Police bomb squads need a remote-controlled bomb disposal robot with an arm. It must drag or lift a heavy shell or vehicle part away from people, then do finer work at a lorry's cab. It travels in a van, passes doorways, and works outdoors in rain on streets and station stairs. An operator watches from a safe distance. If power fails, nothing held may drop. One stop control on the robot must make all motion and all firing outputs dead.

The builder is a small machining and sheet-metal shop that makes special vehicles. It has no approved welder for load-bearing joints, and no forming tool above €5,000 will pay for itself.

The robot must carry three of the squad's tools, each with a 36 × 54 mm locating block that has one corner cut off. It must also carry the squad's sealed 24 V disruptor accessory, whose body is 76 × 40 mm in section.

| Need | Target or limit |
|---|---|
| Volume | 20 a year |
| Parts and labour | at most €110,000 each |
| Mass, ready to work | at most 680 kg |
| Width | at most 720 mm |
| Length with tool storage, without the arm | at most 1,700 mm |
| Speed on level ground | at least 3.5 km/h |
| Obstacles, unloaded | 150 mm kerb, 30° stairs |
| Lift straight ahead, from the arm's base | 250 kg at 1.2 m, 80 kg at 2 m |
| Highest grip | at least 2.8 m |
| Gripper opening | at least 250 mm |
| Running time and supply | 4 h of mixed work, 48 V to suit the van's charger |
| Power lost | load held, vehicle braked |

---

**Keeping a light vehicle under a heavy load**

The 250 kg lift sets the layout, because the robot itself may weigh only 680 kg. I aim for 600 kg and let the load use at most three quarters of what tips the robot over its front axle.

With the arm's turret over the middle axle, a load 1.2 m out lies 0.71 m ahead of the front axle: 179 kg m. About 200 kg of turret and arm also sits further forward, so the vehicle resists with only some 210 kg m. That is 85%, too much. I move the turret 200 mm back. The load's moment falls to 250 × 0.51 = 128 kg m, against 600 × 0.42 = 250. The centre of gravity behind these sums, about 70 mm ahead of the middle axle, is an estimate until the robot is weighed.

Tracks alone would suit stairs but scrub and wear on streets. Wheels alone let a stair's edge rise between them to the hull. I use both: six 400 mm tyres outside, and a 55 mm track inside them, 25 mm above the line of the tyres. Hull, track and tyre add up to 652 mm over all. The hull's chin is cut back so that the front tyres meet a kerb first.

Three tyres in line on each side resist turning. I set the middle axle 12 mm low, so four tyres carry the robot and the working wheelbase is 486 mm instead of 971. The price is that it rocks 2.8° when its weight passes behind the middle axle. At the gripper that is about 60 mm, whether the arm is slewed or folded back through that point, and about 150 mm with the gripper 3.1 m up. The computer must cap both speeds there, at values still to be found by test, and as the rock runs on by itself once begun, the operator must keep the gripper well clear of everything.

On 30° stairs the robot needs about 3,150 N with rolling drag, or 315 N m a side at a 200 mm radius. Each side has a 1.5 kW motor on a 57:1 right-angle gearbox, good for 250 N m continuously and 450 at peak. Two 12B chains a side join the axles. The peak pulls 450 / 0.064 = 7 kN in a chain that breaks near 29.

**Oil for the strong joints, motors for the endless ones**

At 1.4 m, which leaves room beyond the brief, the load and the arm's weight put about 4.2 kN m on the shoulder. A geared electric joint for that weighs several times what a cylinder does, and the elbow would have to carry another. A 70 mm cylinder at 180 bar pushes 69 kN. With the boom 44° up its lever is 80 mm, which gives 5.5 kN m.

The lever shortens to 47 and 51 mm at the ends of travel, leaving 3.3 and 3.5 kN m. With the boom fully down, 250 kg must therefore stay within about 1.05 m of the shoulder. The elbow's cylinder has the same bore and gives 3.0 kN m at its weakest, fully raised, which holds 250 kg within about 1.05 m of the elbow. Both lie back to back inside the boom, whose sides shield them.

A shoulder fixed to the turret would be simpler, but then drawing a load in without tilting it takes several joints moving together. I put the shoulder on a head carried by two parallel links of 445 mm. They move it 467 mm fore and aft with the head level. The load's moment becomes a push and pull in the links instead of work for the lift cylinder. With the links laid back and the load at 1.4 m that is about 5.4 kN m / 0.093 m = 58 kN, or 48 MPa on two 30 × 20 mm lined bushes.

Pitch and swing have no room for cylinders and levers, so they use bought vane actuators. A level forearm with 250 kg asks 2,050 N m of the pitch joint, plus up to 190 for its own weight. The actuator gives 2,300, so only 3% is in hand. With the wrist pointing down and the forearm swung level, swing asks about 1,720 of 1,800. That is too little for lifting, so the computer keeps the forearm of a full load at least 30° below level: pitch then asks 2,240 × cos 30° = 1,940 N m, and swing 1,490. Vanes leak, so spring-applied brakes of 2,900 and 2,300 N m hold these joints when pressure goes.

The gripper's roll must be endless, so it is electric: a hollow 160:1 strain wave gearbox rated at 140 N m, with oil and signals through its middle. With the forearm level, 140 N m turns a full load only if its centre is within 57 mm of the roll axis.

The turret is electric too, with a 20-tooth pinion on an 80-tooth wheel, giving 1,000 N m. Slewing the full load on a 10° slope takes about 730.

A 63/25 cylinder pulls the jaws shut with 47 kN, which leaves 4.6 kN at the teeth. A hanging 250 kg load needs a friction factor of 0.27 at the two jaws. The teeth should give that on most surfaces, but a smooth shell wants a sling. With twofold grip, 0.27 carries only 125 kg; anything heavier must hang in a sling that runs through the hollow behind the shut teeth, as one pinched between them would hold by friction again. Whether the arm can lay it alone is to be tested. The fingers are 450 HB wear steel, with flat tips for wires and a hollow behind the teeth for pipes.

**Plates that need no welder and no casting pattern**

At 20 a year, castings would need patterns and machining for every link, and load-bearing welds are ruled out. So most of the structure is laser-cut plate, its pin seats bored in one setting, then screwed and dowelled. The cheeks of the links and head and the boom's sides are 7075-T6, which carries the pin loads at low mass. Most of it is wet painted, because a powder oven would over-age it. The hull's sides are 12 mm 6061, with all three axle seats bored together, on a folded 5052 tub.

A screwed box can slip in twist. A full load on a forearm swung 90° twists the boom with about 1.7 kN m. Over the 440 mm belly plate that is some 22 kN of shear along each side. Six 6 mm hardened dowels a side take it at 130 MPa each. Their holes are reamed with the box assembled, so the boom's four plates stay a matched set. So no single plate can be replaced from stock, which I accept.

The hood and rear fenders have double curves. Hand laminating costs hours on every robot, so I vacuum form them in ASA over simple moulds, which have to stay within the tool limit.

**Power, hoses and the stop circuit**

Four 12 V, 60 Ah lead batteries hold 2.9 kWh. Lithium would be lighter, but the mass limit allows 76 kg of lead and the cost aim favours it. The batteries lie low in the front, because the pump, drives and amplifiers fill the rear. Further back they would balance the load better.

Pressure and return pass the turret through a rotary union to two valve blocks, one on the rear link and one in the knuckle, so only two oil lines run the boom's full length. Hoses have a slack loop between the links and run in combs under the boom's spine. Two conduits loop outside past the wrist.

The stop button opens two contactors in series and the switched 24 V supply. Brakes close, valves centre and the firing module is dead. That module is also fed only through a key switch, and its sockets are coded differently from the others.

The dome camera has its own pan and tilt, and the gripper camera drives the infrared link to a held tool. On the always-on supply both would outlive a stop, so they too hang on the switched 24 V. So do the zoom and wide-angle cameras, which share the one 24 V way of the pan's slip ring with the tilt drive. A stop blanks all four pictures; the cameras on hull, boom and knuckle stay on. With all six valves open, that supply gives about 8.8 of its 10 A: 4.8 for the coils and, by estimate, 2.3 for the brakes, 0.8 for the dome and gripper cameras, 0.4 for the zoom and wide-angle cameras and 0.5 for the mast's pan and tilt drives. The firing module may take another 5 A, so the computer lets it fire only with the valves at rest, which makes 9.0 A.

The accessory sits on a rail beside the boom in three clamps. The tool pockets are 38 × 56 mm, 1 mm clear all round, with one corner filled so that a tool goes in one way only.

**Building and reaching it again**

Each hull side is built on the bench with axles, chains and drive, then screwed to the tub. The turret deck goes in from above. The power unit comes out downward on its own plate after ten screws. The tracks go on first, their shoes slide in raised, and jack screws then press the shoes down to tension them. The arm goes on link by link, pinned as far as the knuckle, with the forearm dowelled and screwed at the wrist. Hoses and cables go in before the covers over them close.

**Check against the brief**

- Mass: not shown yet. 600 kg is my aim, 80 under the limit; the parts' masses must be added up before release, and the robot weighed.
- Width: met, 652 mm.
- Length: met, about 1,510 mm with the rack.
- Speed: met, 52 rpm on 400 mm tyres is 3.9 km/h.
- Kerb and stairs: to be tested, for climbing and balance. On the stairs drive torque suffices at peak, not continuously: how long the motors bear 315 N m a side against their 250 must be worked out for the longest flight, and if that is too short they must be larger.
- 250 kg at 1.2 m: in suitable poses joint torques suffice from the floor up to a forearm 30° below level, where pitch has 16% in hand with the load centred in the jaws, and 11% with a sling slid 45 mm forward against the teeth. Held at their tips on a level forearm, it would exceed the rating of pitch or, with the wrist pointing down, of swing. At the 30° limit the tips still ask 2,510 × cos 30° = 2,170 of pitch's 2,300 N m and 1,990 × cos 30° = 1,720 of swing's 1,800, too close with the arm's weight estimated, so a full load must hang behind the teeth. Proof load to be tested, in a sling.
- 80 kg at 2 m: joint torques suffice, and tipping is at about 45% by estimate; to be tested.
- To the side the computer allows only about 50 kg at 1.4 m, also an estimate.
- Dragging: the drives pull 2 × 250 / 0.2 = 2,500 N continuously, about the weight of 250 kg; the tyres' grip and the pull on arm and jaws are to be tested.
- Highest grip: met, about 3.1 m at the middle of the jaws.
- Opening: met, 300 mm.
- Supply: met, 48 V. Four hours allows a mean draw of about 575 W at 80% discharge, and less if the 60 Ah are a 20-hour figure; to be tested.
- Power lost: holding valves or spring brakes on every driven arm joint and on travel; to be tested under load.
- Stop control: to be tested. Travel, arm, firing module, the cameras' pan and tilt and the infrared link all lose their supply, but whether a held tool stops with its signal is not known.
- Tools and accessory: met, three pockets and the clamped rail.
- Operator's distance: the radio's range is to be tested, and what the robot does when the link drops must be settled first.
- Rain: to be tested.
- Cost: not costed; parts and labour must be summed against the €110,000 before release. Lead batteries, laser-cut plate and vacuum-formed covers serve it.
- Volume and shop: met for welding and patterns, as no made piece is cast and only the light tool rack is welded. The forming moulds are not costed against their limit, which must be done before any is ordered.

**Next steps**

All three hold up the robot's release, and the model that follows has no speed limits for slewing and folding yet:

1. Measure the load on the switched supply, and check that a held tool stops with its signal.
2. Find the speed limits for slewing and folding, and prove them and the limit on the forearm's angle under load.
3. Try jaws and slings on wet, painted shells.

design.py (build123d, millimetres) builds the pieces and their assembly, and ends with product, the parts list, where each made piece names the folder of its shop programs. Part 1 of 7:

FILE: design.py
"""Six-wheeled bomb disposal robot with a hydraulic arm on a turret.

Each link is drawn in its own side view: X along the link, Y up, Z across toward the robot's right."""

import functools
import math
from dataclasses import dataclass

from build123d import *


# Screws are class 10.9, zinc flake coated, and set with medium thread locker. 42CrMo4 is bought hardened and tempered.
# Gears, chains and jaw pins are greased. The hull's joints are bedded in sealant, which is not drawn

# ---------------------------------------------------------------- Axes and links

CHAIN_PITCH, CHAIN_LINKS, SPROCKET_TEETH = 19.05, 72, 21  # ISO 606 12B-1
AXLE_PITCH = (CHAIN_LINKS - SPROCKET_TEETH) / 2 * CHAIN_PITCH
TYRE_R, AXLE_DROP = 200, 12  # the middle axle lies lower, so that four tyres carry the robot and it turns on the spot
ROCK, AXLE_SPAN = math.degrees(math.asin(AXLE_DROP / AXLE_PITCH)), math.sqrt(AXLE_PITCH ** 2 - AXLE_DROP ** 2)
AXLES = {"rear": (-AXLE_SPAN, TYRE_R), "middle": (0, TYRE_R - AXLE_DROP), "front": (AXLE_SPAN, TYRE_R)}
TURRET_X = -200
ANCHOR, REAR_FOOT = (-324, 609), (-218, 630)  # on the turret: the lift cylinder's pin and the rear link's
LINK_GAP, LINK_LENGTH = (145, -13), 445  # the double joint is a parallelogram
FRONT_FOOT = (REAR_FOOT[0] + LINK_GAP[0], REAR_FOOT[1] + LINK_GAP[1])
SHOULDER = (227, -10)  # on the head, from the rear link's top pin
SHOULDER_LEVER, SHOULDER_LEVER_ANGLE = 85, -60
ELBOW, CYLINDER_PIN = (888, -30), (445, -36)  # on the boom
ELBOW_LEVER, ELBOW_LEVER_ANGLE = 100, -70
PITCH_AXIS = (185, -272)  # on the knuckle
WRIST_LENGTH, ROLL_SEAM = 180, 375
JAW_PIVOT, JAW_LENGTH = (535, 62), 230  # from the swing axis
JAW_CRANK, JAW_LINK, CROSSHEAD_HALF = (72, -30), 74, 23  # wide open, the links stand 52 degrees off the rod

LINK_ANGLE, LINK_TRAVEL = 112, (70, 135)
BOOM_ANGLE, BOOM_TRAVEL = 44, (-25, 85)
KNUCKLE_ANGLE, ELBOW_RANGE = 25, (-61, 59)
FOREARM_ANGLE, PITCH_RANGE = -58, (-85, 95)
JAW_ANGLE, JAW_TRAVEL = 16, (0, 37)  # from shut to 300 between the tips
PAYLOAD, RELIEF = 250, 210  # kg; bar
# Load chart, at three quarters of what tips the robot, with the tool 1.4 m from the turret's axis: 250 kg within 25 degrees of ahead, 110 kg at 45 degrees, 50 kg to the side, 90 kg behind.
# The computer works out the overturning moment from the cylinders' pressures, the joints' angles and its tilt sensor, and stops any lift, reach or slew that would pass this share of it.
# It also keeps the forearm of a full load at least 30 degrees below level, for the sake of the pitch and swing actuators.


def polar(radius, angle, centre=(0, 0)):
    return centre[0] + radius * math.cos(math.radians(angle)), centre[1] + radius * math.sin(math.radians(angle))


def circle_of(radius, count, centre=(0, 0), start=0):
    return [polar(radius, start + 360 * k / count, centre) for k in range(count)]


def turned_by(point, angle, centre=(0, 0)):
    return polar(math.hypot(*point), math.degrees(math.atan2(point[1], point[0])) + angle, centre)


def heading(start, end):
    return math.degrees(math.atan2(end[1] - start[1], end[0] - start[0]))


def jaw_pin(angle):
    return turned_by(JAW_CRANK, angle, JAW_PIVOT)


def crosshead_x(angle):
    x, y = jaw_pin(angle)
    return x - math.sqrt(JAW_LINK ** 2 - (y - CROSSHEAD_HALF) ** 2)


SHOULDER_LUG = polar(SHOULDER_LEVER, SHOULDER_LEVER_ANGLE, SHOULDER)
ELBOW_LUG = polar(ELBOW_LEVER, ELBOW_LEVER_ANGLE)
LEVEL = Location(Plane.XZ)
SIDE = LEVEL * Pos(0, TYRE_R) * Rot(0, 0, -ROCK) * Pos(0, AXLE_DROP - TYRE_R)  # with its arm ahead, it rests on the middle and front tyres
SLEW_IN_SIDE = LEVEL.inverse() * Pos(TURRET_X, 0, 0)
SLEW = SIDE * SLEW_IN_SIDE
REAR_LINK = SIDE * Pos(*REAR_FOOT) * Rot(0, 0, LINK_ANGLE)
FRONT_LINK = SIDE * Pos(*FRONT_FOOT) * Rot(0, 0, LINK_ANGLE)
HEAD = SIDE * Pos(*polar(LINK_LENGTH, LINK_ANGLE, REAR_FOOT))
BOOM = HEAD * Pos(*SHOULDER) * Rot(0, 0, BOOM_ANGLE)
KNUCKLE = BOOM * Pos(*ELBOW) * Rot(0, 0, KNUCKLE_ANGLE - BOOM_ANGLE)
WRIST = KNUCKLE * Pos(*PITCH_AXIS) * Rot(0, 0, FOREARM_ANGLE - KNUCKLE_ANGLE)
FOREARM = WRIST * Pos(WRIST_LENGTH, 0)
ALONG_X = Location(Plane((0, 0, 0), x_dir=(0, 0, -1), z_dir=(1, 0, 0)))  # for round pieces about a link's length
UPRIGHT = Rot(-90, 0, 0)  # a plan view in a side view: X along, Y to the left, Z up
ROLL, GRIPPER = FOREARM * ALONG_X, FOREARM * UPRIGHT

# ---------------------------------------------------------------- Drawing aids

UP, DOWN = (Align.CENTER, Align.CENTER, Align.MIN), (Align.CENTER, Align.CENTER, Align.MAX)
PITCH = {3: 0.5, 4: 0.7, 5: 0.8, 6: 1, 8: 1.25, 10: 1.5, 12: 1.75, 16: 2}
CLEARANCE = {3: 3.4, 4: 4.5, 5: 5.5, 6: 6.6, 8: 9, 10: 11, 12: 13.5, 16: 17.5}
COUNTERBORE = {6: 11, 8: 15, 10: 18}
SCREW_KINDS = {"Cap screw": "ISO4762", "Button screw": "ISO7380", "Countersunk screw": "ISO10642", "Hexagon bolt": "ISO4017", "Set screw": "ISO4026"}
CAP, BUTTON, SUNK, HEXAGON, GRUB = SCREW_KINDS
SUNK_HEAD = 2.24  # ISO 10642, times the thread
LEAD_IN = 0.5


@dataclass
class Screws:
    """Screws of one size. Each place is the seat of a head, with Z pointing out of the work."""
    kind: str
    m: int
    length: int
    places: list

    @property
    def right(self):
        """Those of a symmetric set that lie on the side of +Z."""
        return Screws(self.kind, self.m, self.length, [place for place in self.places if place.position.Z > 0])

    def at(self, *frames):
        return Screws(self.kind, self.m, self.length, [frame * place for frame in frames for place in self.places])


def facing(way, points):
    across = (1, 0, 0) if abs(way[0]) < 1e-9 else (0, 0, 1)
    return [Location(Plane(p, x_dir=across, z_dir=way)) for p in points]


def on_face(points, z, way=1):
    return facing((0, 0, way), [(*p, z) for p in points])


def both_sides(points, z):
    return on_face(points, z) + on_face(points, -z, -1)


def on_level(points, y, way=1):
    return facing((0, way, 0), [(x, y, z) for x, z in points])


def on_end(points, x, way=1):
    return facing((way, 0, 0), [(x, y, z) for y, z in points])


def pairs(along, across):
    return [(a, side * across) for side in (1, -1) for a in along]


def between(a, b, share, aside=0):
    """A point on the way from a to b, moved so much to the left of it."""
    return polar(aside, heading(a, b) + 90, (a[0] + (b[0] - a[0]) * share, a[1] + (b[1] - a[1]) * share))


def on_edge(a, b, shares, across, lift):
    """Seats on a sheet, lift thick, that lies on the edge from a to b of two counter-clockwise side plates."""
    return facing((*polar(1, heading(a, b) - 90), 0), [(*between(a, b, s, -lift), z) for s, z in pairs(shares, across)])


def plan_of(screws):
    return [(place.position.X, place.position.Y) for place in screws.places]


def pass_holes(*sets):
    for screws in sets:
        with Locations(*screws.places):
            Cylinder(CLEARANCE[screws.m] / 2, screws.length, align=DOWN, mode=Mode.SUBTRACT)
        if screws.kind == SUNK:
            countersinks(screws)


def countersinks(screws):
    with Locations(*screws.places):
        Cone(screws.m / 2, SUNK_HEAD * screws.m / 2, (SUNK_HEAD - 1) * screws.m / 2, align=DOWN, mode=Mode.SUBTRACT)


def tapped_holes(screws, grip, depth=None):
    """The threads that the screws find, grip under their seats. Blind ones leave room for the tap's lead."""
    with Locations(*[place * Pos(0, 0, -grip) for place in screws.places]):
        Cylinder(screws.m / 2, depth or math.ceil(screws.length - grip + 3.2 * PITCH[screws.m]), align=DOWN, mode=Mode.SUBTRACT)


DOWEL_SLIP, DOWEL_POSITION = 0.03, 0.02  # a dowel is pressed into one piece; where the other has to come off, its hole is reamed so much over size, within a zone so wide


def dowel_holes(size, places, depth=None):
    """Reamed holes for dowels (diameter, length) that stand half in each piece; Z of each place points out of the work."""
    with Locations(*places):
        Cylinder(size[0] / 2, depth or size[1] / 2 + 2, align=DOWN, mode=Mode.SUBTRACT)


def threads_of(screws, grip, depth=None):
    """The same holes, listed for a bought unit."""
    ends = (grip, grip + (depth or math.ceil(screws.length - grip + 3.2 * PITCH[screws.m])))
    return [{"male": False, "d": screws.m, "pitch": PITCH[screws.m], **{word: spot(place, 0, 0, -t) for word, t in zip(("from", "to"), ends)}} for place in screws.places]


def spot(frame, x=0, y=0, z=0):
    return [round(v, 4) + 0.0 for v in (frame * Pos(x, y, z)).position]


def way_of(frame, x=0, y=0, z=0):
    return [round(v, 6) + 0.0 for v in ((frame * Pos(x, y, z)).position - frame.position).normalized()]


def cornered(*corners):
    """An outline through corners (x, y) or (x, y, radius)."""
    points, edges, ends = [Vector(*c[:2]) for c in corners], [], []
    for k, corner in enumerate(corners):
        here, radius = points[k], corner[2] if len(corner) > 2 else 0
        back, on = (points[k - 1] - here).normalized(), (points[(k + 1) % len(points)] - here).normalized()
        half = math.radians(back.get_angle(on)) / 2
        ends.append((here + back * radius / math.tan(half), here + on * radius / math.tan(half)))
        if radius:
            edges.append(Edge.make_three_point_arc(ends[-1][0], here + (back + on).normalized() * radius * (1 / math.sin(half) - 1), ends[-1][1]))
    edges += [Edge.make_line(a[1], b[0]) for a, b in zip(ends, ends[1:] + ends[:1]) if (a[1] - b[0]).length > 1e-6]
    return Face(Wire(edges))


def wrapped(*circles):
    """The outline of a string led counter-clockwise round circles (x, y, radius); a negative radius makes a hollow."""
    circles, edges = [(*c, 0)[:3] for c in circles], []
    normals = [heading(a, b) - math.degrees(math.acos((a[2] - b[2]) / math.dist(a[:2], b[:2]))) for a, b in zip(circles, circles[1:] + circles[:1])]
    for k, (circle, after) in enumerate(zip(circles, circles[1:] + circles[:1])):
        turn = (normals[k] - normals[k - 1]) % 360 - (360 if circle[2] < 0 else 0)
        if circle[2]:
            edges.append(Edge.make_three_point_arc(*[polar(circle[2], normals[k - 1] + turn * share, circle) for share in (0, 0.5, 1)]))
        edges.append(Edge.make_line(polar(circle[2], normals[k], circle), polar(after[2], normals[k], after)))
    return Face(Wire(edges))


def folded(path, thick, radius):
    """The section of a bent sheet that lies to the left of path (to the right, if thick is negative); radius is inside each bend."""
    ways = [heading(a, b) for a, b in zip(path, path[1:])]
    near, far = [path[0]], [polar(thick, ways[0] + 90, path[0])]
    for corner, before, after in zip(path[1:], ways, ways[1:]):
        turn = (after - before + 180) % 360 - 180
        radii = (radius + abs(thick), radius) if turn * thick > 0 else (radius, radius + abs(thick))
        near.append((*corner, radii[0]))
        far.append((*polar(thick / math.cos(math.radians(turn / 2)), before + turn / 2 + 90, corner), radii[1]))
    return cornered(*near, path[-1], polar(thick, ways[-1] + 90, path[-1]), *far[::-1])


def slab(outline, start, end, plane=Plane.XY, mode=Mode.ADD):
    """Extrudes an outline between two levels of a plane."""
    extrude(plane.offset(start) * outline, end - start, dir=plane.z_dir, mode=mode)


def turning(*profile, mode=Mode.ADD):
    """Revolves a half section of (radius, z) about Z."""
    revolve(Plane.XZ * cornered(*profile), Axis.Z, mode=mode)


def block(x, y, z, mode=Mode.ADD):
    with Locations((sum(x) / 2, sum(y) / 2, sum(z) / 2)):
        Box(x[1] - x[0], y[1] - y[0], z[1] - z[0], mode=mode)


def rod(d, start, end, at=((0, 0),), plane=Plane.XY, mode=Mode.ADD):
    with Locations(*[Location(plane) * Pos(*p, start) for p in at]):
        Cylinder(d / 2, end - start, align=UP, mode=mode)


def bores(d, at=((0, 0),), plane=Plane.XY):
    rod(d, -1500, 1500, at, plane, Mode.SUBTRACT)


def oblong(x, y, radius=0):
    return cornered((x[0], y[0], radius), (x[1], y[0], radius), (x[1], y[1], radius), (x[0], y[1], radius))


def slot(a, b, width):
    return wrapped((*a, width / 2), (*b, width / 2))


def disc(radius, centre=(0, 0)):
    return Pos(*centre) * Face(Wire(Edge.make_circle(radius)))


def eased(shape, radius):
    """An outline with all its corners rounded."""
    face = shape.faces()[0]
    return face.fillet_2d(radius, [v for v in face.vertices()])


def bevel_rim(builder, size, axis=Axis.Z):
    chamfer(builder.faces().filter_by(axis).sort_by(axis)[-1].outer_wire().edges(), size)


def seats(d, at, mouth, way=1):
    """H7 bores along Z, with a lead-in at the level mouth."""
    bores(d, at)
    with Locations(*on_face(at, mouth, way)):
        Cone(d / 2, d / 2 + LEAD_IN, LEAD_IN, align=DOWN, mode=Mode.SUBTRACT)


def counterbores(screws, depth):
    with Locations(*screws.places):
        Cylinder(COUNTERBORE[screws.m] / 2, depth, align=UP, mode=Mode.SUBTRACT)


def mirrored(part, plane=Plane.XY):
    with BuildPart() as other:
        mirror(part, plane)
    return other.part


def about(half):
    return -half, half


PLAN = Plane((0, 0, 0), x_dir=(1, 0, 0), z_dir=(0, 1, 0))  # levels of Y; its y is -Z
END = Plane(ALONG_X)  # levels of X; its x is -Z, its y is Y
SKIN = 3


def smooth_rows(rows, count):
    """Rows at even steps of their first number, on curves that pass through the given ones and never overshoot them."""
    rates = [[(v - u) / (b[0] - a[0]) for u, v in zip(a, b)] for a, b in zip(rows, rows[1:])]
    slopes = [rates[0], *([2 * p * q / (p + q) if p * q > 0 else 0 for p, q in zip(a, b)] for a, b in zip(rates, rates[1:])), rates[-1]]
    out = []
    for i in range(count):
        x = rows[0][0] + (rows[-1][0] - rows[0][0]) * i / (count - 1)
        k = max(j for j in range(len(rows) - 1) if rows[j][0] <= x + 1e-9)
        h = rows[k + 1][0] - rows[k][0]
        t = (x - rows[k][0]) / h
        out.append([(1 + 2 * t) * (1 - t) ** 2 * a + t * (1 - t) ** 2 * h * p + t * t * (3 - 2 * t) * b + t * t * (t - 1) * h * q for a, b, p, q in zip(rows[k], rows[k + 1], slopes[k], slopes[k + 1])])
    return out


def flowing(rows, section, wall, count=29):
    """A solid lofted along X. section(row, wall) gives the corners of its skin, counter-clockwise, their radii, and the
    points that close it behind. With wall, the skin lies so much further out."""
    rows = smooth_rows(rows, count)
    corners = [[Vector(row[0], *p) for p in section(row, wall)[0]] for row in rows]
    wires = []
    for k, row in enumerate(rows):
        points, (_, radii, back) = corners[k], section(row, wall)
        run = [b - a for a, b in zip(corners[max(k - 1, 0)], corners[min(k + 1, count - 1)])]
        ways = [(b - a).normalized() for a, b in zip(points, points[1:])]
        outs = [Vector(0, w.Z, -w.Y) for w in ways]
        shifted = lambda p, i, out: p + out * wall * math.hypot(1, run[i].dot(out) / run[i].X)
        edges, at = [], shifted(points[0], 0, outs[0])
        first = at
        for i, radius in enumerate(radii, 1):
            back_off = radius * math.tan(math.radians(ways[i - 1].get_angle(ways[i])) / 2)
            a, b = points[i] - ways[i - 1] * back_off, points[i] + ways[i] * back_off
            middle = (a + b + points[i] * 2) / 4
            a, middle, b = shifted(a, i, outs[i - 1]), shifted(middle, i, (outs[i - 1] + outs[i]).normalized()), shifted(b, i, outs[i])
            edges += [Edge.make_line(at, a), Edge.make_bezier(a, middle * 2 - (a + b) / 2, b)]
            at = b
        rest = [at, shifted(points[-1], len(points) - 1, outs[-1]), *(Vector(row[0], *p) for p in back), first]
        wires.append(Wire(edges + [Edge.make_line(p, q) for p, q in zip(rest, rest[1:])]))
    return Solid.make_loft(wires)


# ---------------------------------------------------------------- The parts list

ALLOY, STRONG_ALLOY, SHEET_ALLOY = "aluminium 6061-T6", "aluminium 7075-T6", "aluminium 5052-H32"
SHAFT_STEEL, PLATE_STEEL, WEAR_STEEL = "alloy steel 42CrMo4", "structural steel S355", "wear steel 450 HB"
BLACK, GREEN, SLATE, BRIGHT, DARK_STEEL = "#1b1b1d paint", "#4f6148 paint", "#2c3140 paint", "aluminium", "blackened steel"
PIECES, SHAPES = {}, {}


def listed(name, shape, **entry):
    PIECES[name], SHAPES[name] = entry, shape
    return name


def made(name, material, finish, threads=()):
    """Enters the function below in the parts list as a piece that the shop makes."""
    def enter(shape):
        listed(name, shape, folder=name.lower().replace(" ", "_"), material=material, finish=finish, **({"threads": threads} if threads else {}))
        return shape
    return enter


def bought(name, sold_as, material, finish, grams, threads=()):
    def enter(shape):
        listed(name, shape, bought=sold_as, material=material, finish=finish, grams=grams, **({"threads": list(threads)} if threads else {}))
        return shape
    return enter


def stud(m, length, pitch=None):
    """A male thread from z = 0 down."""
    return [{"male": True, "d": m, "pitch": pitch or PITCH[m], "from": [0, 0, 0], "to": [0, 0, -length]}]


# ---------------------------------------------------------------- Standard parts

SOCKET_KEY = {3: 2.5, 4: 3, 5: 4, 6: 5, 8: 6, 10: 8, 12: 10}
CAP_HEAD = {3: 5.5, 4: 7, 5: 8.5, 6: 10, 8: 13, 10: 16, 12: 18}
BUTTON_HEAD = {3: 5.7, 4: 7.6, 5: 9.5, 6: 10.5, 8: 14, 10: 17.5}
HEXAGON_HEAD = {8: (13, 5.3), 12: (18, 7.5), 16: (24, 10)}


def hexagon(flats, start, end, mode=Mode.ADD):
    slab(cornered(*circle_of(flats / math.sqrt(3), 6)), start, end, mode=mode)


def make_screw(kind, m, length):
    r, tip = m / 2, min(0.12 * m, 0.6)
    with BuildPart() as screw:
        shank = [(0, -length), (r - tip, -length), (r, tip - length)]
        if kind == CAP:
            turning(*shank, (r, 0), (CAP_HEAD[m] / 2, 0), (CAP_HEAD[m] / 2, 0.9 * m), (CAP_HEAD[m] / 2 - 0.1 * m, m), (0, m))
            hexagon(SOCKET_KEY[m], 0.45 * m, m, Mode.SUBTRACT)
        elif kind == BUTTON:
            rim = BUTTON_HEAD[m] / 2
            turning(*shank, (r, 0), (rim, 0), (rim, 0.08 * m), (0.8 * rim, 0.33 * m), (0.42 * m, 0.55 * m), (0, 0.55 * m))
            hexagon(0.62 * m, 0.15 * m, m, Mode.SUBTRACT)
        elif kind == SUNK:
            turning(*shank, (r, r - SUNK_HEAD * r), (SUNK_HEAD * r, 0), (0, 0))
            hexagon(0.62 * m, -0.38 * m, 0, Mode.SUBTRACT)
        elif kind == HEXAGON:
            turning(*shank, (r, 0), (0, 0))
            hexagon(HEXAGON_HEAD[m][0], 0, HEXAGON_HEAD[m][1])
        else:
            turning(*shank, (r, 0), (0, 0))
            hexagon(r, -r, 0, Mode.SUBTRACT)
    return screw.part


def make_lock_nut():
    """ISO 7040, M8."""
    with BuildPart() as nut:
        hexagon(13, 0, 6.8)
        rod(12, 0, 9.2)
        bores(8)
    return nut.part


def make_ring(bore, outside, length):
    """Spacers, washers and seals."""
    with BuildPart() as ring:
        rod(outside, 0, length)
        bores(bore)
    return ring.part


FORK_GAP, BUSH_FLANGE, BUSH_WALL, BUSH_BRIM = 2, 2, 2, 6  # between the plates of a pivot; ISO 3547
SPOT = 0.6  # each flange lies on a spot face so deep, milled from the face that locates its plate: 0.6 of play a side, however thick the plate was rolled


def make_bush(bore, length):
    """Flanged; the underside of its flange is z = 0."""
    r, end = bore / 2 + 0.02, BUSH_FLANGE - length
    with BuildPart() as bush:
        turning((r, end), (bore / 2 + BUSH_WALL, end), (bore / 2 + BUSH_WALL, 0), (r + BUSH_BRIM, 0), (r + BUSH_BRIM, BUSH_FLANGE - 0.5), (r + BUSH_BRIM - 0.5, BUSH_FLANGE), (r, BUSH_FLANGE))
    return bush.part


def spot_faces(bore, at, face, way=1):
    rod(bore + 2 * BUSH_BRIM + 3, *sorted((face, face - way * SPOT)), at, mode=Mode.SUBTRACT)


def bush_seats(bore, at, face, way=1):
    spot_faces(bore, at, face, way)
    seats(bore + 2 * BUSH_WALL, at, face - way * SPOT, way)


KEYS = {40: (12, 8, 5, 3.3), 35: (10, 8, 5, 3.3), 32: (10, 8, 5, 3.3)}  # DIN 6885 by shaft: width, height, depth in the shaft and in the hub


def make_key(shaft, length):
    """Square ended. It lies in a shaft about Z, on the side of +X, from z = 0 up."""
    width, height, depth, _ = KEYS[shaft]
    with BuildPart() as key:
        block((shaft / 2 - depth, shaft / 2 - depth + height), about(width / 2), (0, length))
    return key.part


def keyseat(shaft, start, length, side=1):
    width, _, depth, _ = KEYS[shaft]
    slab(slot((0, start), (0, start + length), width), *sorted((side * (shaft / 2 - depth), side * shaft)), Plane.YZ, Mode.SUBTRACT)


def keyed_bore(shaft):
    bores(shaft)
    keyway(shaft)


def keyway(shaft, side=1):
    block(sorted((0, side * (shaft / 2 + KEYS[shaft][3]))), about(KEYS[shaft][0] / 2), about(1500), Mode.SUBTRACT)


CIRCLIP = (17, 2.4, 3.9)  # DIN 471 for a shaft of 18: groove, width at the back, height of the lugs
CIRCLIP_THICK, CIRCLIP_SLOT, CIRCLIP_GAP, CIRCLIP_LUG_WIDTH, PLIER_HOLE = 1.2, 1.3, 3.6, 4, 2


@bought("Circlip 18", f"shaft circlip DIN 471 18 x {CIRCLIP_THICK}, groove {CIRCLIP[0]} x {CIRCLIP_SLOT}", "spring steel", "blackened spring steel", 1.1)
def make_circlip():
    """Sprung into its groove; its lugs lie on -Y."""
    groove, back, lug = CIRCLIP
    inner, across = groove / 2, (CIRCLIP_GAP + CIRCLIP_LUG_WIDTH) / 2
    with BuildPart() as clip:
        with BuildSketch() as flat:
            with Locations((0, 0.2 * back)):
                Circle(inner + 0.8 * back)
            with Locations(*[(x, -0.6 * inner) for x in about(across)]):
                Rectangle(CIRCLIP_LUG_WIDTH, inner + lug, align=(Align.CENTER, Align.MAX))
            Circle(inner + lug, mode=Mode.INTERSECT)
            Circle(inner, mode=Mode.SUBTRACT)
            Rectangle(CIRCLIP_GAP, inner + 2 * lug, align=(Align.CENTER, Align.MAX), mode=Mode.SUBTRACT)
            fillet(flat.vertices(), 0.15 * back)
            with Locations(*[(x, -math.sqrt((inner + lug - PLIER_HOLE) ** 2 - across ** 2)) for x in about(across)]):
                Circle(PLIER_HOLE / 2, mode=Mode.SUBTRACT)
        extrude(amount=CIRCLIP_THICK)
    return clip.part


CLIP_CABLE, CLIP_WALL, CLIP_REACH = 10, 2, 14
CLIP_SCREW = Screws(BUTTON, 5, 12, on_face([(0, CLIP_REACH)], CLIP_WALL))


@bought("Cable clip", "rubber-lined P-clip for 10 mm cable, 12 wide, M5", "zinc steel", "zinc steel", 5)
def make_cable_clip():
    """It stands on z = 0; the cable runs along X."""
    r = CLIP_CABLE / 2 + CLIP_WALL
    with BuildPart() as clip:
        rod(2 * r, *about(6), [(0, r)], Plane.YZ)
        slab(oblong(about(6), (-2, CLIP_REACH + 6)), 0, CLIP_WALL)
        bores(CLIP_CABLE, [(0, r)], Plane.YZ)
        pass_holes(CLIP_SCREW)
    return clip.part


def make_shoulder_screw(d, m, length):
    """ISO 7379; the head's seat is z = 0."""
    with BuildPart() as screw:
        rod(1.5 * d + 0.5, 0, 0.7 * d)
        rod(d - 0.03, -length, 0)
        rod(m, -length - 1.6 * m, -length)
        hexagon(d / 2, 0.25 * d, d, Mode.SUBTRACT)
    return screw.part


def make_thumb_screw(m, length):
    """DIN 464, with a collar."""
    with BuildPart() as screw:
        turning((0, -length), (m / 2, -length), (m / 2, 0), (m, 0), (m, 1.5 * m), (2 * m, 1.5 * m), (2 * m, 2.4 * m), (0, 2.4 * m))
    return screw.part


def bolted_ring_holes(size):
    return circle_of(size.outer_circle / 2, size.holes, start=180 / size.holes), circle_of(size.inner_circle / 2, size.holes)


@dataclass
class BoltedRing:
    """A crossed roller bearing whose rings are screwed on."""
    bore: float
    outside: float
    width: float
    track: float
    roller: float
    holes: int
    m: int
    inner_circle: float
    outer_circle: float
    sink: float
    inner_holes: float


def make_outer_ring(size):
    r, h, middle = size.track / 2 + 0.25, size.roller * 0.707, size.width / 2
    with BuildPart() as ring:
        turning((r, 0), (size.outside / 2, 0), (size.outside / 2, size.width), (r, size.width), (r, middle + h), (r + h, middle), (r, middle - h))
        with Locations(*on_face(bolted_ring_holes(size)[0], size.width)):
            CounterBoreHole(CLEARANCE[size.m] / 2, CAP_HEAD[size.m] / 2 + 0.6, size.sink)
    return ring.part


def make_inner_ring(size):
    r, h, middle = size.track / 2, size.roller * 0.707, size.width / 2
    with BuildPart() as ring:  # the row of rollers is one ridge on it
        turning((size.bore / 2, 0), (r - 0.25, 0), (r - 0.25, middle - h), (r, middle - h), (r + h, middle), (r, middle + h), (r - 0.25, middle + h), (r - 0.25, size.width), (size.bore / 2, size.width))
        bores(size.inner_holes, bolted_ring_holes(size)[1])
    return ring.part


def involute_gear(module, teeth, backlash):
    """A spur gear's outline, with a tooth on +X."""
    pitch_r, edges = module * teeth / 2, []
    base, root, tip = pitch_r * math.cos(math.radians(20)), pitch_r - 1.25 * module, pitch_r + module
    roll = lambda r: math.degrees(math.tan(a := math.acos(min(1, base / r))) - a)
    half = lambda r: 90 / teeth - math.degrees(backlash / 2 / pitch_r) + roll(pitch_r) - roll(r)
    start = max(base, root)
    radii = [start + (tip - start) * share for share in (0, 0.08, 0.25, 0.6, 1)]
    for k in range(teeth):
        middle = 360 * k / teeth
        for side in (-1, 1):
            edges.append(Edge.make_spline([Vector(*polar(r, middle + side * half(r))) for r in radii]))
            if start > root:
                edges.append(Edge.make_line(polar(root, middle + side * half(start)), polar(start, middle + side * half(start))))
        edges.append(Edge.make_three_point_arc(*[polar(tip, middle + side * half(tip)) for side in (-1, 0, 1)]))
        edges.append(Edge.make_three_point_arc(*[polar(root, middle + a) for a in (half(start), 180 / teeth, 360 / teeth - half(start))]))
    return Face(Wire(edges))


CAMERA_SIZE, CAMERA_HOLES = 36, 9
CAMERA_BASE = Screws(CAP, 4, 6, on_face([(-CAMERA_HOLES, 0), (CAMERA_HOLES, 0)], 0, -1))
CAMERA_BACK = Screws(CAP, 4, 6, on_end([(-CAMERA_HOLES, CAMERA_SIZE / 2), (CAMERA_HOLES, CAMERA_SIZE / 2)], -CAMERA_SIZE / 2, -1))


@bought("Camera", "IP67 camera module 36 x 36, 24 V, Ethernet", "aluminium", "black anodised", 90, threads_of(CAMERA_BASE, 0) + threads_of(CAMERA_BACK, 0))
def make_camera():
    """It stands on z = 0 and looks along +X."""
    half = CAMERA_SIZE / 2
    with BuildPart() as camera:
        slab(oblong(about(half), (0, CAMERA_SIZE), 6), -half, half, Plane.YZ)
        rod(28, half, half + 10, [(0, half)], Plane.YZ)
        rod(20, half + 7, half + 10, [(0, half)], Plane.YZ, Mode.SUBTRACT)
        tapped_holes(CAMERA_BASE, 0)
        tapped_holes(CAMERA_BACK, 0)
    return camera.part


def camera_screws(place, holes, wall):
    return Screws(BUTTON, 4, next(n for n in (8, 10, 12, 16) if n >= wall + 4), [place * hole * Pos(0, 0, wall) for hole in holes.places])


def camera_way(place, holes):
    """The hole for its cable, between its two screws."""
    with Locations(place * (Pos(0, 0, 0) if holes is CAMERA_BASE else Pos(-CAMERA_SIZE / 2, 0, CAMERA_SIZE / 2) * Rot(0, 90, 0))):
        Cylinder(3.5, 12, align=DOWN, mode=Mode.SUBTRACT)


GLAND_THREAD, SOCKET_THREAD, CONDUIT_THREAD, FINE_PITCH = 12, 16, 20, 1.5


@bought("Socket", "circular connector M12 A, 5 pins, panel, front mount, 60 V, 4 A, with cap", "brass", "black anodised", 24, stud(SOCKET_THREAD, 10, FINE_PITCH))
def make_socket():
    with BuildPart() as socket:
        rod(SOCKET_THREAD, -10, 0)
        hexagon(20, 0, 5)
        turning((0, 5), (8, 5), (8, 14), (7, 15), (0, 15))
    return socket.part


@bought("Firing socket", "circular connector M12 B, 5 pins, panel, front mount, 60 V, 4 A, with cap", "brass", "black anodised", 24, stud(SOCKET_THREAD, 10, FINE_PITCH))
def make_firing_socket():
    """Its coding keeps a firing lead out of the ordinary sockets, and their plugs out of it."""
    return make_socket()


CONDUIT_D, CONDUIT_BORE, CONDUIT_BEND, CONDUIT_REACH = 21, 16, 34, 38


@bought("Conduit elbow", "swept swivel conduit elbow M20 x 1.5 for 21 mm conduit, 16 through, R34", "PA6", "black plastic", 28, stud(CONDUIT_THREAD, 12, FINE_PITCH))
def make_conduit_elbow():
    """Its mouth looks along +X."""
    centre, mouth = Axis((CONDUIT_BEND, 0, 0), (0, 1, 0)), [(0, CONDUIT_BEND)]
    with BuildPart() as elbow:
        rod(CONDUIT_THREAD, -12, 0)
        hexagon(25, 0, 6)
        revolve(disc(12), centre, 90)
        rod(27, CONDUIT_BEND, CONDUIT_REACH, mouth, Plane.YZ)
        rod(CONDUIT_BORE, -12, 0, mode=Mode.SUBTRACT)
        revolve(disc(CONDUIT_BORE / 2), centre, 90, mode=Mode.SUBTRACT)
        rod(CONDUIT_BORE, CONDUIT_BEND, CONDUIT_REACH, mouth, Plane.YZ, Mode.SUBTRACT)
    return elbow.part


def lamp_bar(length, width, height, screws):
    with BuildPart() as lamp:
        slab(oblong(about(length / 2), about(width / 2), 3), 0, height)
        slab(oblong(about(length / 2 - 16), about(width / 2 - 4), 2), height - 1, height, mode=Mode.SUBTRACT)
        pass_holes(screws)
    return lamp.part


BRAKE_LENGTH, ENCODER_LENGTH, MOTOR_SHAFT = 28, 16, 16


def motor_housing(d, length):
    """Flange on z = 0; with its stator."""
    with BuildPart() as housing:
        slab(oblong(about(d / 2), about(d / 2), 8), 0, 12)
        rod(d - 2, 0, length)
        rod(0.55 * d + 1, 14, length - 14, mode=Mode.SUBTRACT)
        bores(MOTOR_SHAFT + 0.1)
    return housing.part


def motor_rotor(d, length, nose):
    with BuildPart() as rotor:
        rod(MOTOR_SHAFT, -nose, length + BRAKE_LENGTH + ENCODER_LENGTH / 2)
        rod(0.55 * d, 14.1, length - 14.1)
    return rotor.part


def motor_brake(d, length):
    with BuildPart() as brake:
        turning((MOTOR_SHAFT / 2 + 0.5, length), (d / 2 - 3, length), (d / 2 - 3, length + BRAKE_LENGTH - 2), (d / 2 - 5, length + BRAKE_LENGTH), (MOTOR_SHAFT / 2 + 0.5, length + BRAKE_LENGTH))
    return brake.part


def motor_encoder(length):
    start = length + BRAKE_LENGTH
    with BuildPart() as encoder:
        rod(56, start, start + ENCODER_LENGTH)
        rod(MOTOR_SHAFT + 1, start, start + ENCODER_LENGTH / 2 + 1, mode=Mode.SUBTRACT)
    return encoder.part


# ---------------------------------------------------------------- Hull

HULL_IN, HULL_OUT, HULL_WALL, TUB_BEND, HULL_RIM = 173, 185, 12, 25, 3
HULL_REAR, HULL_FRONT, FLOOR, HULL_TOP, HATCH_LEVEL = -665, 655, 70, 483, 384
TOWER = (-395, 52)  # the length of the turret deck
NOSE, TAIL = [(HULL_FRONT, 335), (562, HATCH_LEVEL)], [(HULL_REAR, 232), (-590, FLOOR)]
CHIN = [(610, FLOOR), (HULL_FRONT, 160)]  # it keeps 24 inside the front tyres, which so meet a kerb first
FLOOR_TOP, REAR_WALL, HULL_EDGE = FLOOR + HULL_WALL, HULL_REAR + HULL_WALL, HULL_IN + HULL_WALL / 2
DECK_THICK, TURRET_DECK_THICK, TURRET_WAY = 8, 25, 242
DECK_TOP, TURRET_DECK_TOP, HATCH_TOP = HULL_TOP + DECK_THICK, HULL_TOP + TURRET_DECK_THICK, HATCH_LEVEL + DECK_THICK
BULKHEAD_X, BULKHEAD_BOTTOM, BULKHEAD_WAYS, BULKHEAD_WAY = (TOWER[1] - HULL_WALL, TOWER[1]), 300, [(-85, 345), (85, 345)], 44
HULL_SCREWS = Screws(SUNK, 6, 25, both_sides([*[(HULL_REAR + HULL_WALL / 2, y) for y in (440, 345)], between(*TAIL, 0.45, HULL_WALL / 2), *[(x, FLOOR + HULL_WALL / 2) for x in (-545, -400, -242, -80, 80, 242, 400, 560)],
                                              between(*CHIN, 0.55, HULL_WALL / 2), *[(HULL_FRONT - HULL_WALL / 2, y) for y in (200, 280)], between(*NOSE, 0.6, HULL_WALL / 2)], HULL_OUT))
BULKHEAD_SCREWS = Screws(SUNK, 5, 20, both_sides([(sum(BULKHEAD_X) / 2, y) for y in (325, 450)], HULL_OUT))
REAR_DECK_SCREWS = Screws(SUNK, 5, 20, on_level(pairs((-615, -520, -415), HULL_EDGE), DECK_TOP))
TURRET_DECK_SCREWS = Screws(CAP, 6, 40, on_level(pairs((-370, -295, -235, -165, -110, -35, 20), HULL_EDGE), TURRET_DECK_TOP))
HATCH_SCREWS = Screws(BUTTON, 6, 20, on_level(pairs((110, 260, 410, 540), HULL_EDGE), HATCH_TOP))

# What the hull's sides carry
HOUSING_PILOT, HOUSING_FLANGE = 90, 13
HOUSING_SCREWS = Screws(CAP, 8, 25, on_face(circle_of(55, 6), HULL_OUT + HOUSING_FLANGE))
GUIDE_FACE, GUIDE_THICK = 250, 6
GUIDE_LEVEL = 92
GUIDE_BOLTS = Screws(HEXAGON, 8, 80, on_face([(x, GUIDE_LEVEL) for x in (-60, -20, 20, 60)], GUIDE_FACE + GUIDE_THICK))
# With its bolts eased, each shoe is pushed down in slots by a jack screw, which tensions the track
SHOE_TRAVEL, SHOE_SLOT, JACK_BLOCK, JACK_FIXINGS, JACK_PAD = 20, 10, (about(12), (120, 180)), [(0, 132), (0, 168)], (16, 30)
SHOE_TOP, JACK_Z = GUIDE_LEVEL + SHOE_TRAVEL + 6, (HULL_OUT + GUIDE_FACE) / 2
JACK_SCREW = Screws(GRUB, 12, 40, on_level([(0, JACK_Z)], SHOE_TOP + 40))
JACK_FOOT_SCREWS = Screws(SUNK, 8, 25, on_face(JACK_FIXINGS, HULL_IN, -1))
JACK_FACE_SCREWS = Screws(BUTTON, 8, 16, on_face(JACK_FIXINGS, GUIDE_FACE + GUIDE_THICK))
GUIDE_PLACES = [Pos(*AXLES["middle"]) * Rot(0, 0, side * ROCK) * Pos(side * AXLE_PITCH / 2, -TYRE_R) for side in (1, -1)]
COVER_FACE = HULL_OUT + SKIN
SADDLE_SCREWS = Screws(BUTTON, 6, 12, both_sides([(TURRET_X + x, y) for xs, y in (((-130, 0, 130), 471), ((-103, 0, 103), 435)) for x in xs], COVER_FACE))
SKIRT_SCREWS = Screws(BUTTON, 5, 12, both_sides([(0, 462), (-15, 374), (185, 374), (335, 374)], COVER_FACE))
FENDER_SCREWS = Screws(BUTTON, 5, 12, both_sides([(x, 473) for x in (-635, -570, -505, -440)], COVER_FACE))
SIDE_LAMP, SIDE_LAMP_SIZE, LAMP_WAY = Pos(TURRET_X, 402, COVER_FACE), (150, 22, 8), 7
SIDE_LAMP_SCREWS = Screws(BUTTON, 4, 20, on_face(pairs(about(68), 5.5), SIDE_LAMP_SIZE[2]))
RACK_HOOKS, HOOK_D, HOOK_LENGTH, HOOK_FLARE = [(-636, 385), (-614, 228)], 10, 6, 6
HOOK_THREADS = Screws(CAP, 8, 12, on_face(RACK_HOOKS, HULL_OUT))
LATCH_LEVEL, CATCH_X = 305, -650
HULL_POINTS = Screws(BUTTON, 6, 10, both_sides([(-471, 417), (-418, 411), (-367, 405), *[(-290, y) for y in (274, 298, 322)], (-264, 184), (271, 230), (271, 260),
                                                (152, 332), (205, 325), (257, 318), (313, 330)], HULL_OUT))  # they close the fixing points for inner brackets
CATCH_SCREWS = Screws(BUTTON, 4, 10, on_face([(CATCH_X + x, LATCH_LEVEL) for x in (10, 22)], HULL_OUT + 2))

# What the tub carries
AMPLIFIER_SIZE, AMPLIFIER_FLANGE, AMPLIFIER_ROWS = (150, 100, 40), 4, (300, 415)
AMPLIFIER_PLACES = [Pos(REAR_WALL, y, side * 80) * ALONG_X * Rot(0, 0, 90 - 90 * side) for y in AMPLIFIER_ROWS for side in (1, -1)]
AMPLIFIER_SCREWS = Screws(CAP, 5, 12, on_face([(-68, 0), (68, 0)], AMPLIFIER_FLANGE))
SUMP, SUMP_PLATE, SUMP_THICK = ((-400, -100), about(97)), ((-412, -80), about(138)), 8  # the power unit comes out downward through it
SUMP_SCREWS = Screws(SUNK, 6, 20, on_level(pairs((-398, -352, -246, -140, -94), 126), FLOOR - SUMP_THICK, -1))
POWER_UNIT_SCREWS = Screws(SUNK, 8, 20, on_level(pairs((-340, -150), 45), FLOOR - SUMP_THICK, -1))
REDUCER_SHIM = 1
REDUCER_SCREWS = Screws(BUTTON, 8, 25, on_level([(x, z) for x in (-55, 55) for z in (28, 80)], FLOOR - TYRE_R, -1))
SPROCKET_LENGTH, SPROCKET_WIDTH, SPROCKET_START = 30, 11.1, 164  # from the robot's middle to the first sprocket's outer face
SPROCKET_HUB = 17  # the hubs point inward, which keeps the chains clear of the batteries' rods
CHAIN_MIDDLE = SPROCKET_HUB + SPROCKET_WIDTH / 2
FRONT_SPROCKET, REAR_SPROCKET = SPROCKET_START - SPROCKET_LENGTH, SPROCKET_START - 2 * SPROCKET_LENGTH  # their inner faces
TENSIONER_X = 300
TENSIONERS = [Rot(0, turn, 0) * Pos(TENSIONER_X, FLOOR_TOP, side * (level + CHAIN_MIDDLE)) for side in (1, -1) for turn, level in ((180, REAR_SPROCKET), (0, FRONT_SPROCKET))]
TENSIONER_SCREWS = Screws(SUNK, 6, 20, on_level([(-28, 0), (28, 0)], -HULL_WALL, -1))
BATTERY_SIZE, BATTERY_START, BATTERIES = (130, 229, 225), 74, 4
BATTERY_MIDDLE, ROD_SPAN, ROD_Z = BATTERY_START + BATTERIES * BATTERY_SIZE[0] / 2, 230, 128
BATTERY_RODS = pairs([BATTERY_MIDDLE + x for x in about(ROD_SPAN / 2)], ROD_Z)


def axle_frame(centre, side):
    """On an axle, with Z outward; side is 1 on the right and -1 on the left."""
    return Pos(*centre) * Rot(0, 90 - 90 * side, 0)


@made("Hull tub", SHEET_ALLOY, BLACK, threads_of(Screws(CAP, 8, HULL_WALL, on_level(BATTERY_RODS, FLOOR_TOP)), 0, HULL_WALL))
def make_hull_tub():
    with BuildPart() as tub:
        slab(folded([(HULL_REAR, HULL_TOP), *TAIL, *CHIN, *NOSE], HULL_WALL, TUB_BEND), *about(HULL_IN))
        tapped_holes(HULL_SCREWS, HULL_WALL)
        tapped_holes(AMPLIFIER_SCREWS.at(*AMPLIFIER_PLACES), AMPLIFIER_FLANGE, HULL_WALL)
        slab(oblong(*SUMP, 10), FLOOR, FLOOR_TOP, PLAN, Mode.SUBTRACT)
        tapped_holes(SUMP_SCREWS, SUMP_THICK, HULL_WALL)
        pass_holes(TENSIONER_SCREWS.at(*TENSIONERS), REDUCER_SCREWS.at(*[axle_frame(AXLES["rear"], side) for side in (1, -1)]))
        rod(8, FLOOR, FLOOR_TOP, BATTERY_RODS, PLAN, Mode.SUBTRACT)
    return tub.part


@made("Sump plate", ALLOY, BLACK)
def make_sump_plate():
    with BuildPart() as plate:
        slab(oblong(*SUMP_PLATE, 12), FLOOR - SUMP_THICK, FLOOR, PLAN)
        pass_holes(SUMP_SCREWS, POWER_UNIT_SCREWS)
    return plate.part


@made("Right hull side", ALLOY, BLACK)
def make_right_hull_side():
    rear, front, bottom, bend = HULL_REAR - HULL_RIM, HULL_FRONT + HULL_RIM, FLOOR - HULL_RIM, TUB_BEND + HULL_WALL + HULL_RIM
    with BuildPart() as side:
        slab(cornered((rear, HULL_TOP), (rear, TAIL[0][1] - 1, bend), (TAIL[1][0] - 2, bottom, bend), (CHIN[0][0] + 2, bottom, bend), (front, CHIN[1][1] - 1, bend),
                      (front, NOSE[0][1] + 2, bend), (NOSE[1][0] + 7, HATCH_LEVEL), (TOWER[1], HATCH_LEVEL), (TOWER[1], HULL_TOP)), HULL_IN, HULL_OUT)
        seats(HOUSING_PILOT, list(AXLES.values()), HULL_OUT)
        pass_holes(HULL_SCREWS.right, BULKHEAD_SCREWS.right, JACK_FOOT_SCREWS.at(*GUIDE_PLACES))
        for screws in (HOUSING_SCREWS.at(*[axle_frame(centre, 1) for centre in AXLES.values()]), GUIDE_BOLTS.at(*GUIDE_PLACES), SADDLE_SCREWS.right, SKIRT_SCREWS.right, FENDER_SCREWS.right,
                       SIDE_LAMP_SCREWS.at(SIDE_LAMP), HOOK_THREADS, CATCH_SCREWS, HULL_POINTS.right):
            bores(screws.m, plan_of(screws))
        bores(LAMP_WAY, plane=Plane(SIDE_LAMP))
        for screws, grip in ((REAR_DECK_SCREWS, DECK_THICK), (TURRET_DECK_SCREWS, TURRET_DECK_THICK), (HATCH_SCREWS, DECK_THICK)):
            tapped_holes(screws.right, grip)
    return side.part


@made("Left hull side", ALLOY, BLACK)
def make_left_hull_side():
    return mirrored(make_right_hull_side())


@made("Bulkhead", ALLOY, BLACK)
def make_bulkhead():
    with BuildPart() as wall:
        slab(oblong(about(HULL_IN), (BULKHEAD_BOTTOM, HULL_TOP)), *BULKHEAD_X, END)
        bores(BULKHEAD_WAY, BULKHEAD_WAYS, END)
        tapped_holes(BULKHEAD_SCREWS, HULL_WALL)
    return wall.part


# ---------------------------------------------------------------- Hatch, hood and side covers

MOUNT_D = 20
HATCH_MOUNTS, DECK_MOUNTS = pairs([490], 174), pairs([30], 45)  # rubber mounts under the hood
HATCH_MOUNT_HEIGHT, DECK_MOUNT_HEIGHT, MOUNT_STUD, HOOD_WASHER = 20, 25, 6, 3
SECOND_ARM, SECOND_ARM_CAP = Pos(487, HATCH_TOP, -83) * UPRIGHT, (100, 14)
SECOND_ARM_SCREWS = Screws(SUNK, 5, 20, on_face(circle_of(41, 4, start=45), SECOND_ARM_CAP[1]))
FRONT_CAMERA = Pos(530, HATCH_TOP, 60) * UPRIGHT
FRONT_CAMERA_SCREWS = camera_screws(FRONT_CAMERA, CAMERA_BASE, DECK_THICK)
# The batteries' gas leaves by two vents of 16 cm2 (EN 62485-2): one under the hood, one high in the rear box
VENT_SIZE, VENT_HOLE, HATCH_VENT = (66, 20), 50, Pos(240, HATCH_TOP) * UPRIGHT


def vent_screws(wall):
    return Screws(CAP, 4, 16 if wall > 5 else 10, on_face([(-26, -26), (26, 26)], -wall, -1))


@bought("Vent", "louvred vent 66 x 66 with a water-repellent filter, IP55, 16 cm2 free", "PA6", "black plastic", 40, threads_of(vent_screws(0), 0, 11))
def make_vent():
    """Its filter is left out"""
    side, high = VENT_SIZE
    with BuildPart() as vent:
        slab(oblong(about(side / 2), about(side / 2), 5), 0, high)
        bevel_rim(vent, 2)
        rod(VENT_HOLE + 4, 0, high - 3, mode=Mode.SUBTRACT)
        for k in range(-2, 3):
            slab(oblong(about(27 - 2 * abs(k)), (10 * k - 3.5, 10 * k + 3.5), 2), high - 3, high, mode=Mode.SUBTRACT)
        tapped_holes(vent_screws(0), 0, 11)
    return vent.part


@made("Hatch", ALLOY, BLACK)
def make_hatch():
    with BuildPart() as hatch:
        slab(oblong((TOWER[1] + 1, NOSE[1][0] - 2), about(HULL_OUT), 3), HATCH_LEVEL, HATCH_TOP, PLAN)
        pass_holes(HATCH_SCREWS, FRONT_CAMERA_SCREWS, vent_screws(DECK_THICK).at(HATCH_VENT))
        bores(VENT_HOLE, plane=Plane(HATCH_VENT))
        camera_way(FRONT_CAMERA, CAMERA_BASE)
        bores(6, HATCH_MOUNTS, PLAN)
        bores(60, plane=Plane(SECOND_ARM))
        tapped_holes(SECOND_ARM_SCREWS.at(SECOND_ARM), SECOND_ARM_CAP[1], DECK_THICK)
    return hatch.part

def cap(d, thick, screws, bevel=1.5):
    """A turned cover disc on z = 0."""
    with BuildPart() as cover:
        turning((0, 0), (d / 2, 0), (d / 2, thick - bevel), (d / 2 - bevel, thick), (0, thick))
        pass_holes(screws)
    return cover.part


@made("Second arm cap", ALLOY, BLACK)
def make_second_arm_cap():
    return cap(*SECOND_ARM_CAP, SECOND_ARM_SCREWS)


def hood_mount(height):
    with BuildPart() as mount:
        rod(6, -MOUNT_STUD, 0)
        rod(MOUNT_D, 0, height)
        rod(6, height - 8, height, mode=Mode.SUBTRACT)
    return mount.part


for name, height in (("Short hood mount", HATCH_MOUNT_HEIGHT), ("Tall hood mount", DECK_MOUNT_HEIGHT)):
    bought(name, f"rubber buffer mount {MOUNT_D} x {height} M6, stud {MOUNT_STUD} mm and tapped hole", "rubber", "black rubber", height,
           stud(6, MOUNT_STUD) + threads_of(Screws(CAP, 6, 8, [Pos(0, 0, height)]), 0, 8))(functools.partial(hood_mount, height))

# The hood is drawn as it lies on the robot: X forward, Y to the left, Z up.
# x, then y and z of the lip, of the crest, and of the crest's foot on the deck
HOOD_ROWS = [(-25, 196, 520, 160, 544, 100, 533), (60, 194, 518, 150, 542, 90, 533), (165, 200, 488, 156, 511, 102, 496), (240, 224, 459, 182, 482, 126, 465), (315, 255, 435, 208, 456, 150, 437),
             (390, 273, 424, 226, 441, 172, 418), (480, 280, 421, 238, 437, 198, 412), (570, 277, 402, 234, 423, 196, 403), (690, 254, 335, 216, 358, 184, 345)]
HOOD_FRONT, HOOD_BAY = 665, (402, 160)  # the bay for the second arm: its rear edge and half its width


def hood_section(row, wall):
    _, lip_y, lip_z, crest_y, crest_z, foot_y, deck_z = row
    half, base = [(lip_y + 16, lip_z - 14), (lip_y - 6, lip_z + 6), (crest_y, crest_z), (foot_y, deck_z)], 300 if wall else 290
    return half + [(-y, z) for y, z in half[::-1]], (30, 50, 50, 50, 50, 30), [(-lip_y - 34, base), (lip_y + 34, base)]


def hood_outline():
    with BuildSketch() as outline:
        with BuildLine():
            Spline((0, 196), *[row[:2] for row in HOOD_ROWS[1:-1]], (HOOD_FRONT, 259))
            Polyline((HOOD_FRONT, 259), (HOOD_FRONT, 205), (628, HOOD_BAY[1]), HOOD_BAY, (HOOD_BAY[0], 0))
            Line((0, 196), (0, 0))
            mirror(about=Plane.XZ)
        make_face()
        fillet([v for v in outline.vertices() if abs(v.Y) > 1], 8)
    return outline.sketch


@functools.cache
def hood_mould():
    return flowing(HOOD_ROWS, hood_section, 0)


@made("Hood", "ASA", GREEN)
def make_hood():
    with BuildPart() as hood:
        add(flowing(HOOD_ROWS, hood_section, SKIN))
        slab(hood_outline(), 0, 600, mode=Mode.INTERSECT)
        add(hood_mould(), mode=Mode.SUBTRACT)
        bores(CLEARANCE[6], HATCH_MOUNTS + DECK_MOUNTS)
    return hood.part


# x, height of the top, then y and height of the lip
FENDER_ROWS = [(-695, 503, 251, 337), (-610, 501, 270, 392), (-550, 512, 278, 420), (-485, 533, 282, 430), (-420, 545, 274, 430), (-335, 545, 250, 430)]
FENDER_REAR, FENDER_CREASE, FENDER_INNER, FENDER_PULL = -675, 453, 167, 45
FENDER_FRONT = [(-386, 232, 438), (-363, HULL_OUT + 8, FENDER_CREASE), (-390, HULL_OUT, 506)]  # x, y, z up its front edge


def pulled(y, z):
    """A point of the left fender as it lies on its mould, which is drawn out along Z."""
    return turned_by((y, z - FENDER_CREASE), FENDER_PULL)


def fender_section(row, wall):
    _, top, lip_y, lip_z = row
    corners = [pulled(*p) for p in ((lip_y + 3, lip_z - 28), (lip_y - SKIN, lip_z + 3), (HULL_OUT, FENDER_CREASE), (HULL_OUT, top - SKIN), (FENDER_INNER - 22, top - SKIN))]
    base = 10 if wall else 0
    return corners, (12, 14, 9), [(corners[-1][0] - 14, base), (corners[0][0] + 14, base)]


def fender_outline():
    rows = [row for row in smooth_rows(FENDER_ROWS, 19) if FENDER_REAR - 1 < row[0] < -400]
    lip = [(x, pulled(lip_y, lip_z - 9)[0]) for x, _, lip_y, lip_z in rows]
    inner = [(x, pulled(FENDER_INNER, top)[0]) for x, top, *_ in rows]
    front = [(x, pulled(y, z)[0]) for x, y, z in FENDER_FRONT]
    inner.append((front[-1][0], inner[-1][1]))
    with BuildSketch() as outline:
        with BuildLine():
            Spline(*lip, *front[:2])
            Polyline(front[1], front[2], inner[-1])
            Spline(*inner)
            Line(inner[0], lip[0])
        make_face()
        fillet(outline.vertices().group_by(Axis.X)[0], 6)
    return outline.sketch


@functools.cache
def fender_mould():
    return flowing(FENDER_ROWS, fender_section, 0)


LEFT_FENDER, RIGHT_FENDER = (Pos(0, 0, FENDER_CREASE) * Rot(side * FENDER_PULL, 0, 0) * Rot(0, 0, 90 + 90 * side) for side in (-1, 1))


@made("Left fender", "ASA", GREEN)
def make_left_fender():
    with BuildPart() as fender:
        add(flowing(FENDER_ROWS, fender_section, SKIN))
        slab(fender_outline(), -50, 400, mode=Mode.INTERSECT)
        add(fender_mould(), mode=Mode.SUBTRACT)
        rod(CLEARANCE[5], -COVER_FACE - 2, 2 - HULL_OUT, plan_of(FENDER_SCREWS.right), Plane(LEFT_FENDER.inverse() * LEVEL), Mode.SUBTRACT)
    return fender.part


@made("Right fender", "ASA", GREEN)
def make_right_fender():
    return mirrored(make_left_fender(), Plane.YZ)


SADDLE_TOP, SADDLE_KNEE, SADDLE_FOOT, SADDLE_ENDS, SADDLE_HOLE = 545, 515, 385, (-385, -2), 236
SADDLE_WAIST = [(SADDLE_ENDS[1], 508), (-67, 441)]


@made("Saddle cover", SHEET_ALLOY, BLACK)
def make_saddle_cover():
    half = [(HULL_OUT, SADDLE_FOOT), (HULL_OUT, SADDLE_KNEE), (164, SADDLE_TOP - SKIN)]
    with BuildPart() as cover:
        slab(folded(half + [(-z, y) for z, y in half[::-1]], -SKIN, 4), *SADDLE_ENDS, END)
        slab(cornered((SADDLE_ENDS[0], 600), (SADDLE_ENDS[0], SADDLE_WAIST[0][1]), (-318, SADDLE_FOOT), (-45, SADDLE_FOOT), SADDLE_WAIST[1], SADDLE_WAIST[0], (SADDLE_ENDS[1], 600)), -200, 200, mode=Mode.INTERSECT)
        bores(SADDLE_HOLE, [(TURRET_X, 0)], PLAN)
        pass_holes(SADDLE_SCREWS)
        bores(CLEARANCE[4], plan_of(SIDE_LAMP_SCREWS.at(SIDE_LAMP)))
        bores(LAMP_WAY, plane=Plane(SIDE_LAMP))
    return cover.part


@made("Skirt", SHEET_ALLOY, GREEN)
def make_skirt():
    (x0, y0), (x1, y1) = SADDLE_WAIST
    with BuildPart() as skirt:
        slab(cornered((x0 + 2, 517), (x0 + 2, y0 - 1), (x1 + 2.5, y1 - 0.5, 20), (-34, 364), (395, 364), (405, 385), (340, 416), (330, 432, 20), (240, 471, 200), (60, 516, 200)), 0, SKIN)
        bores(CLEARANCE[5], plan_of(SKIRT_SCREWS.right))
    return skirt.part
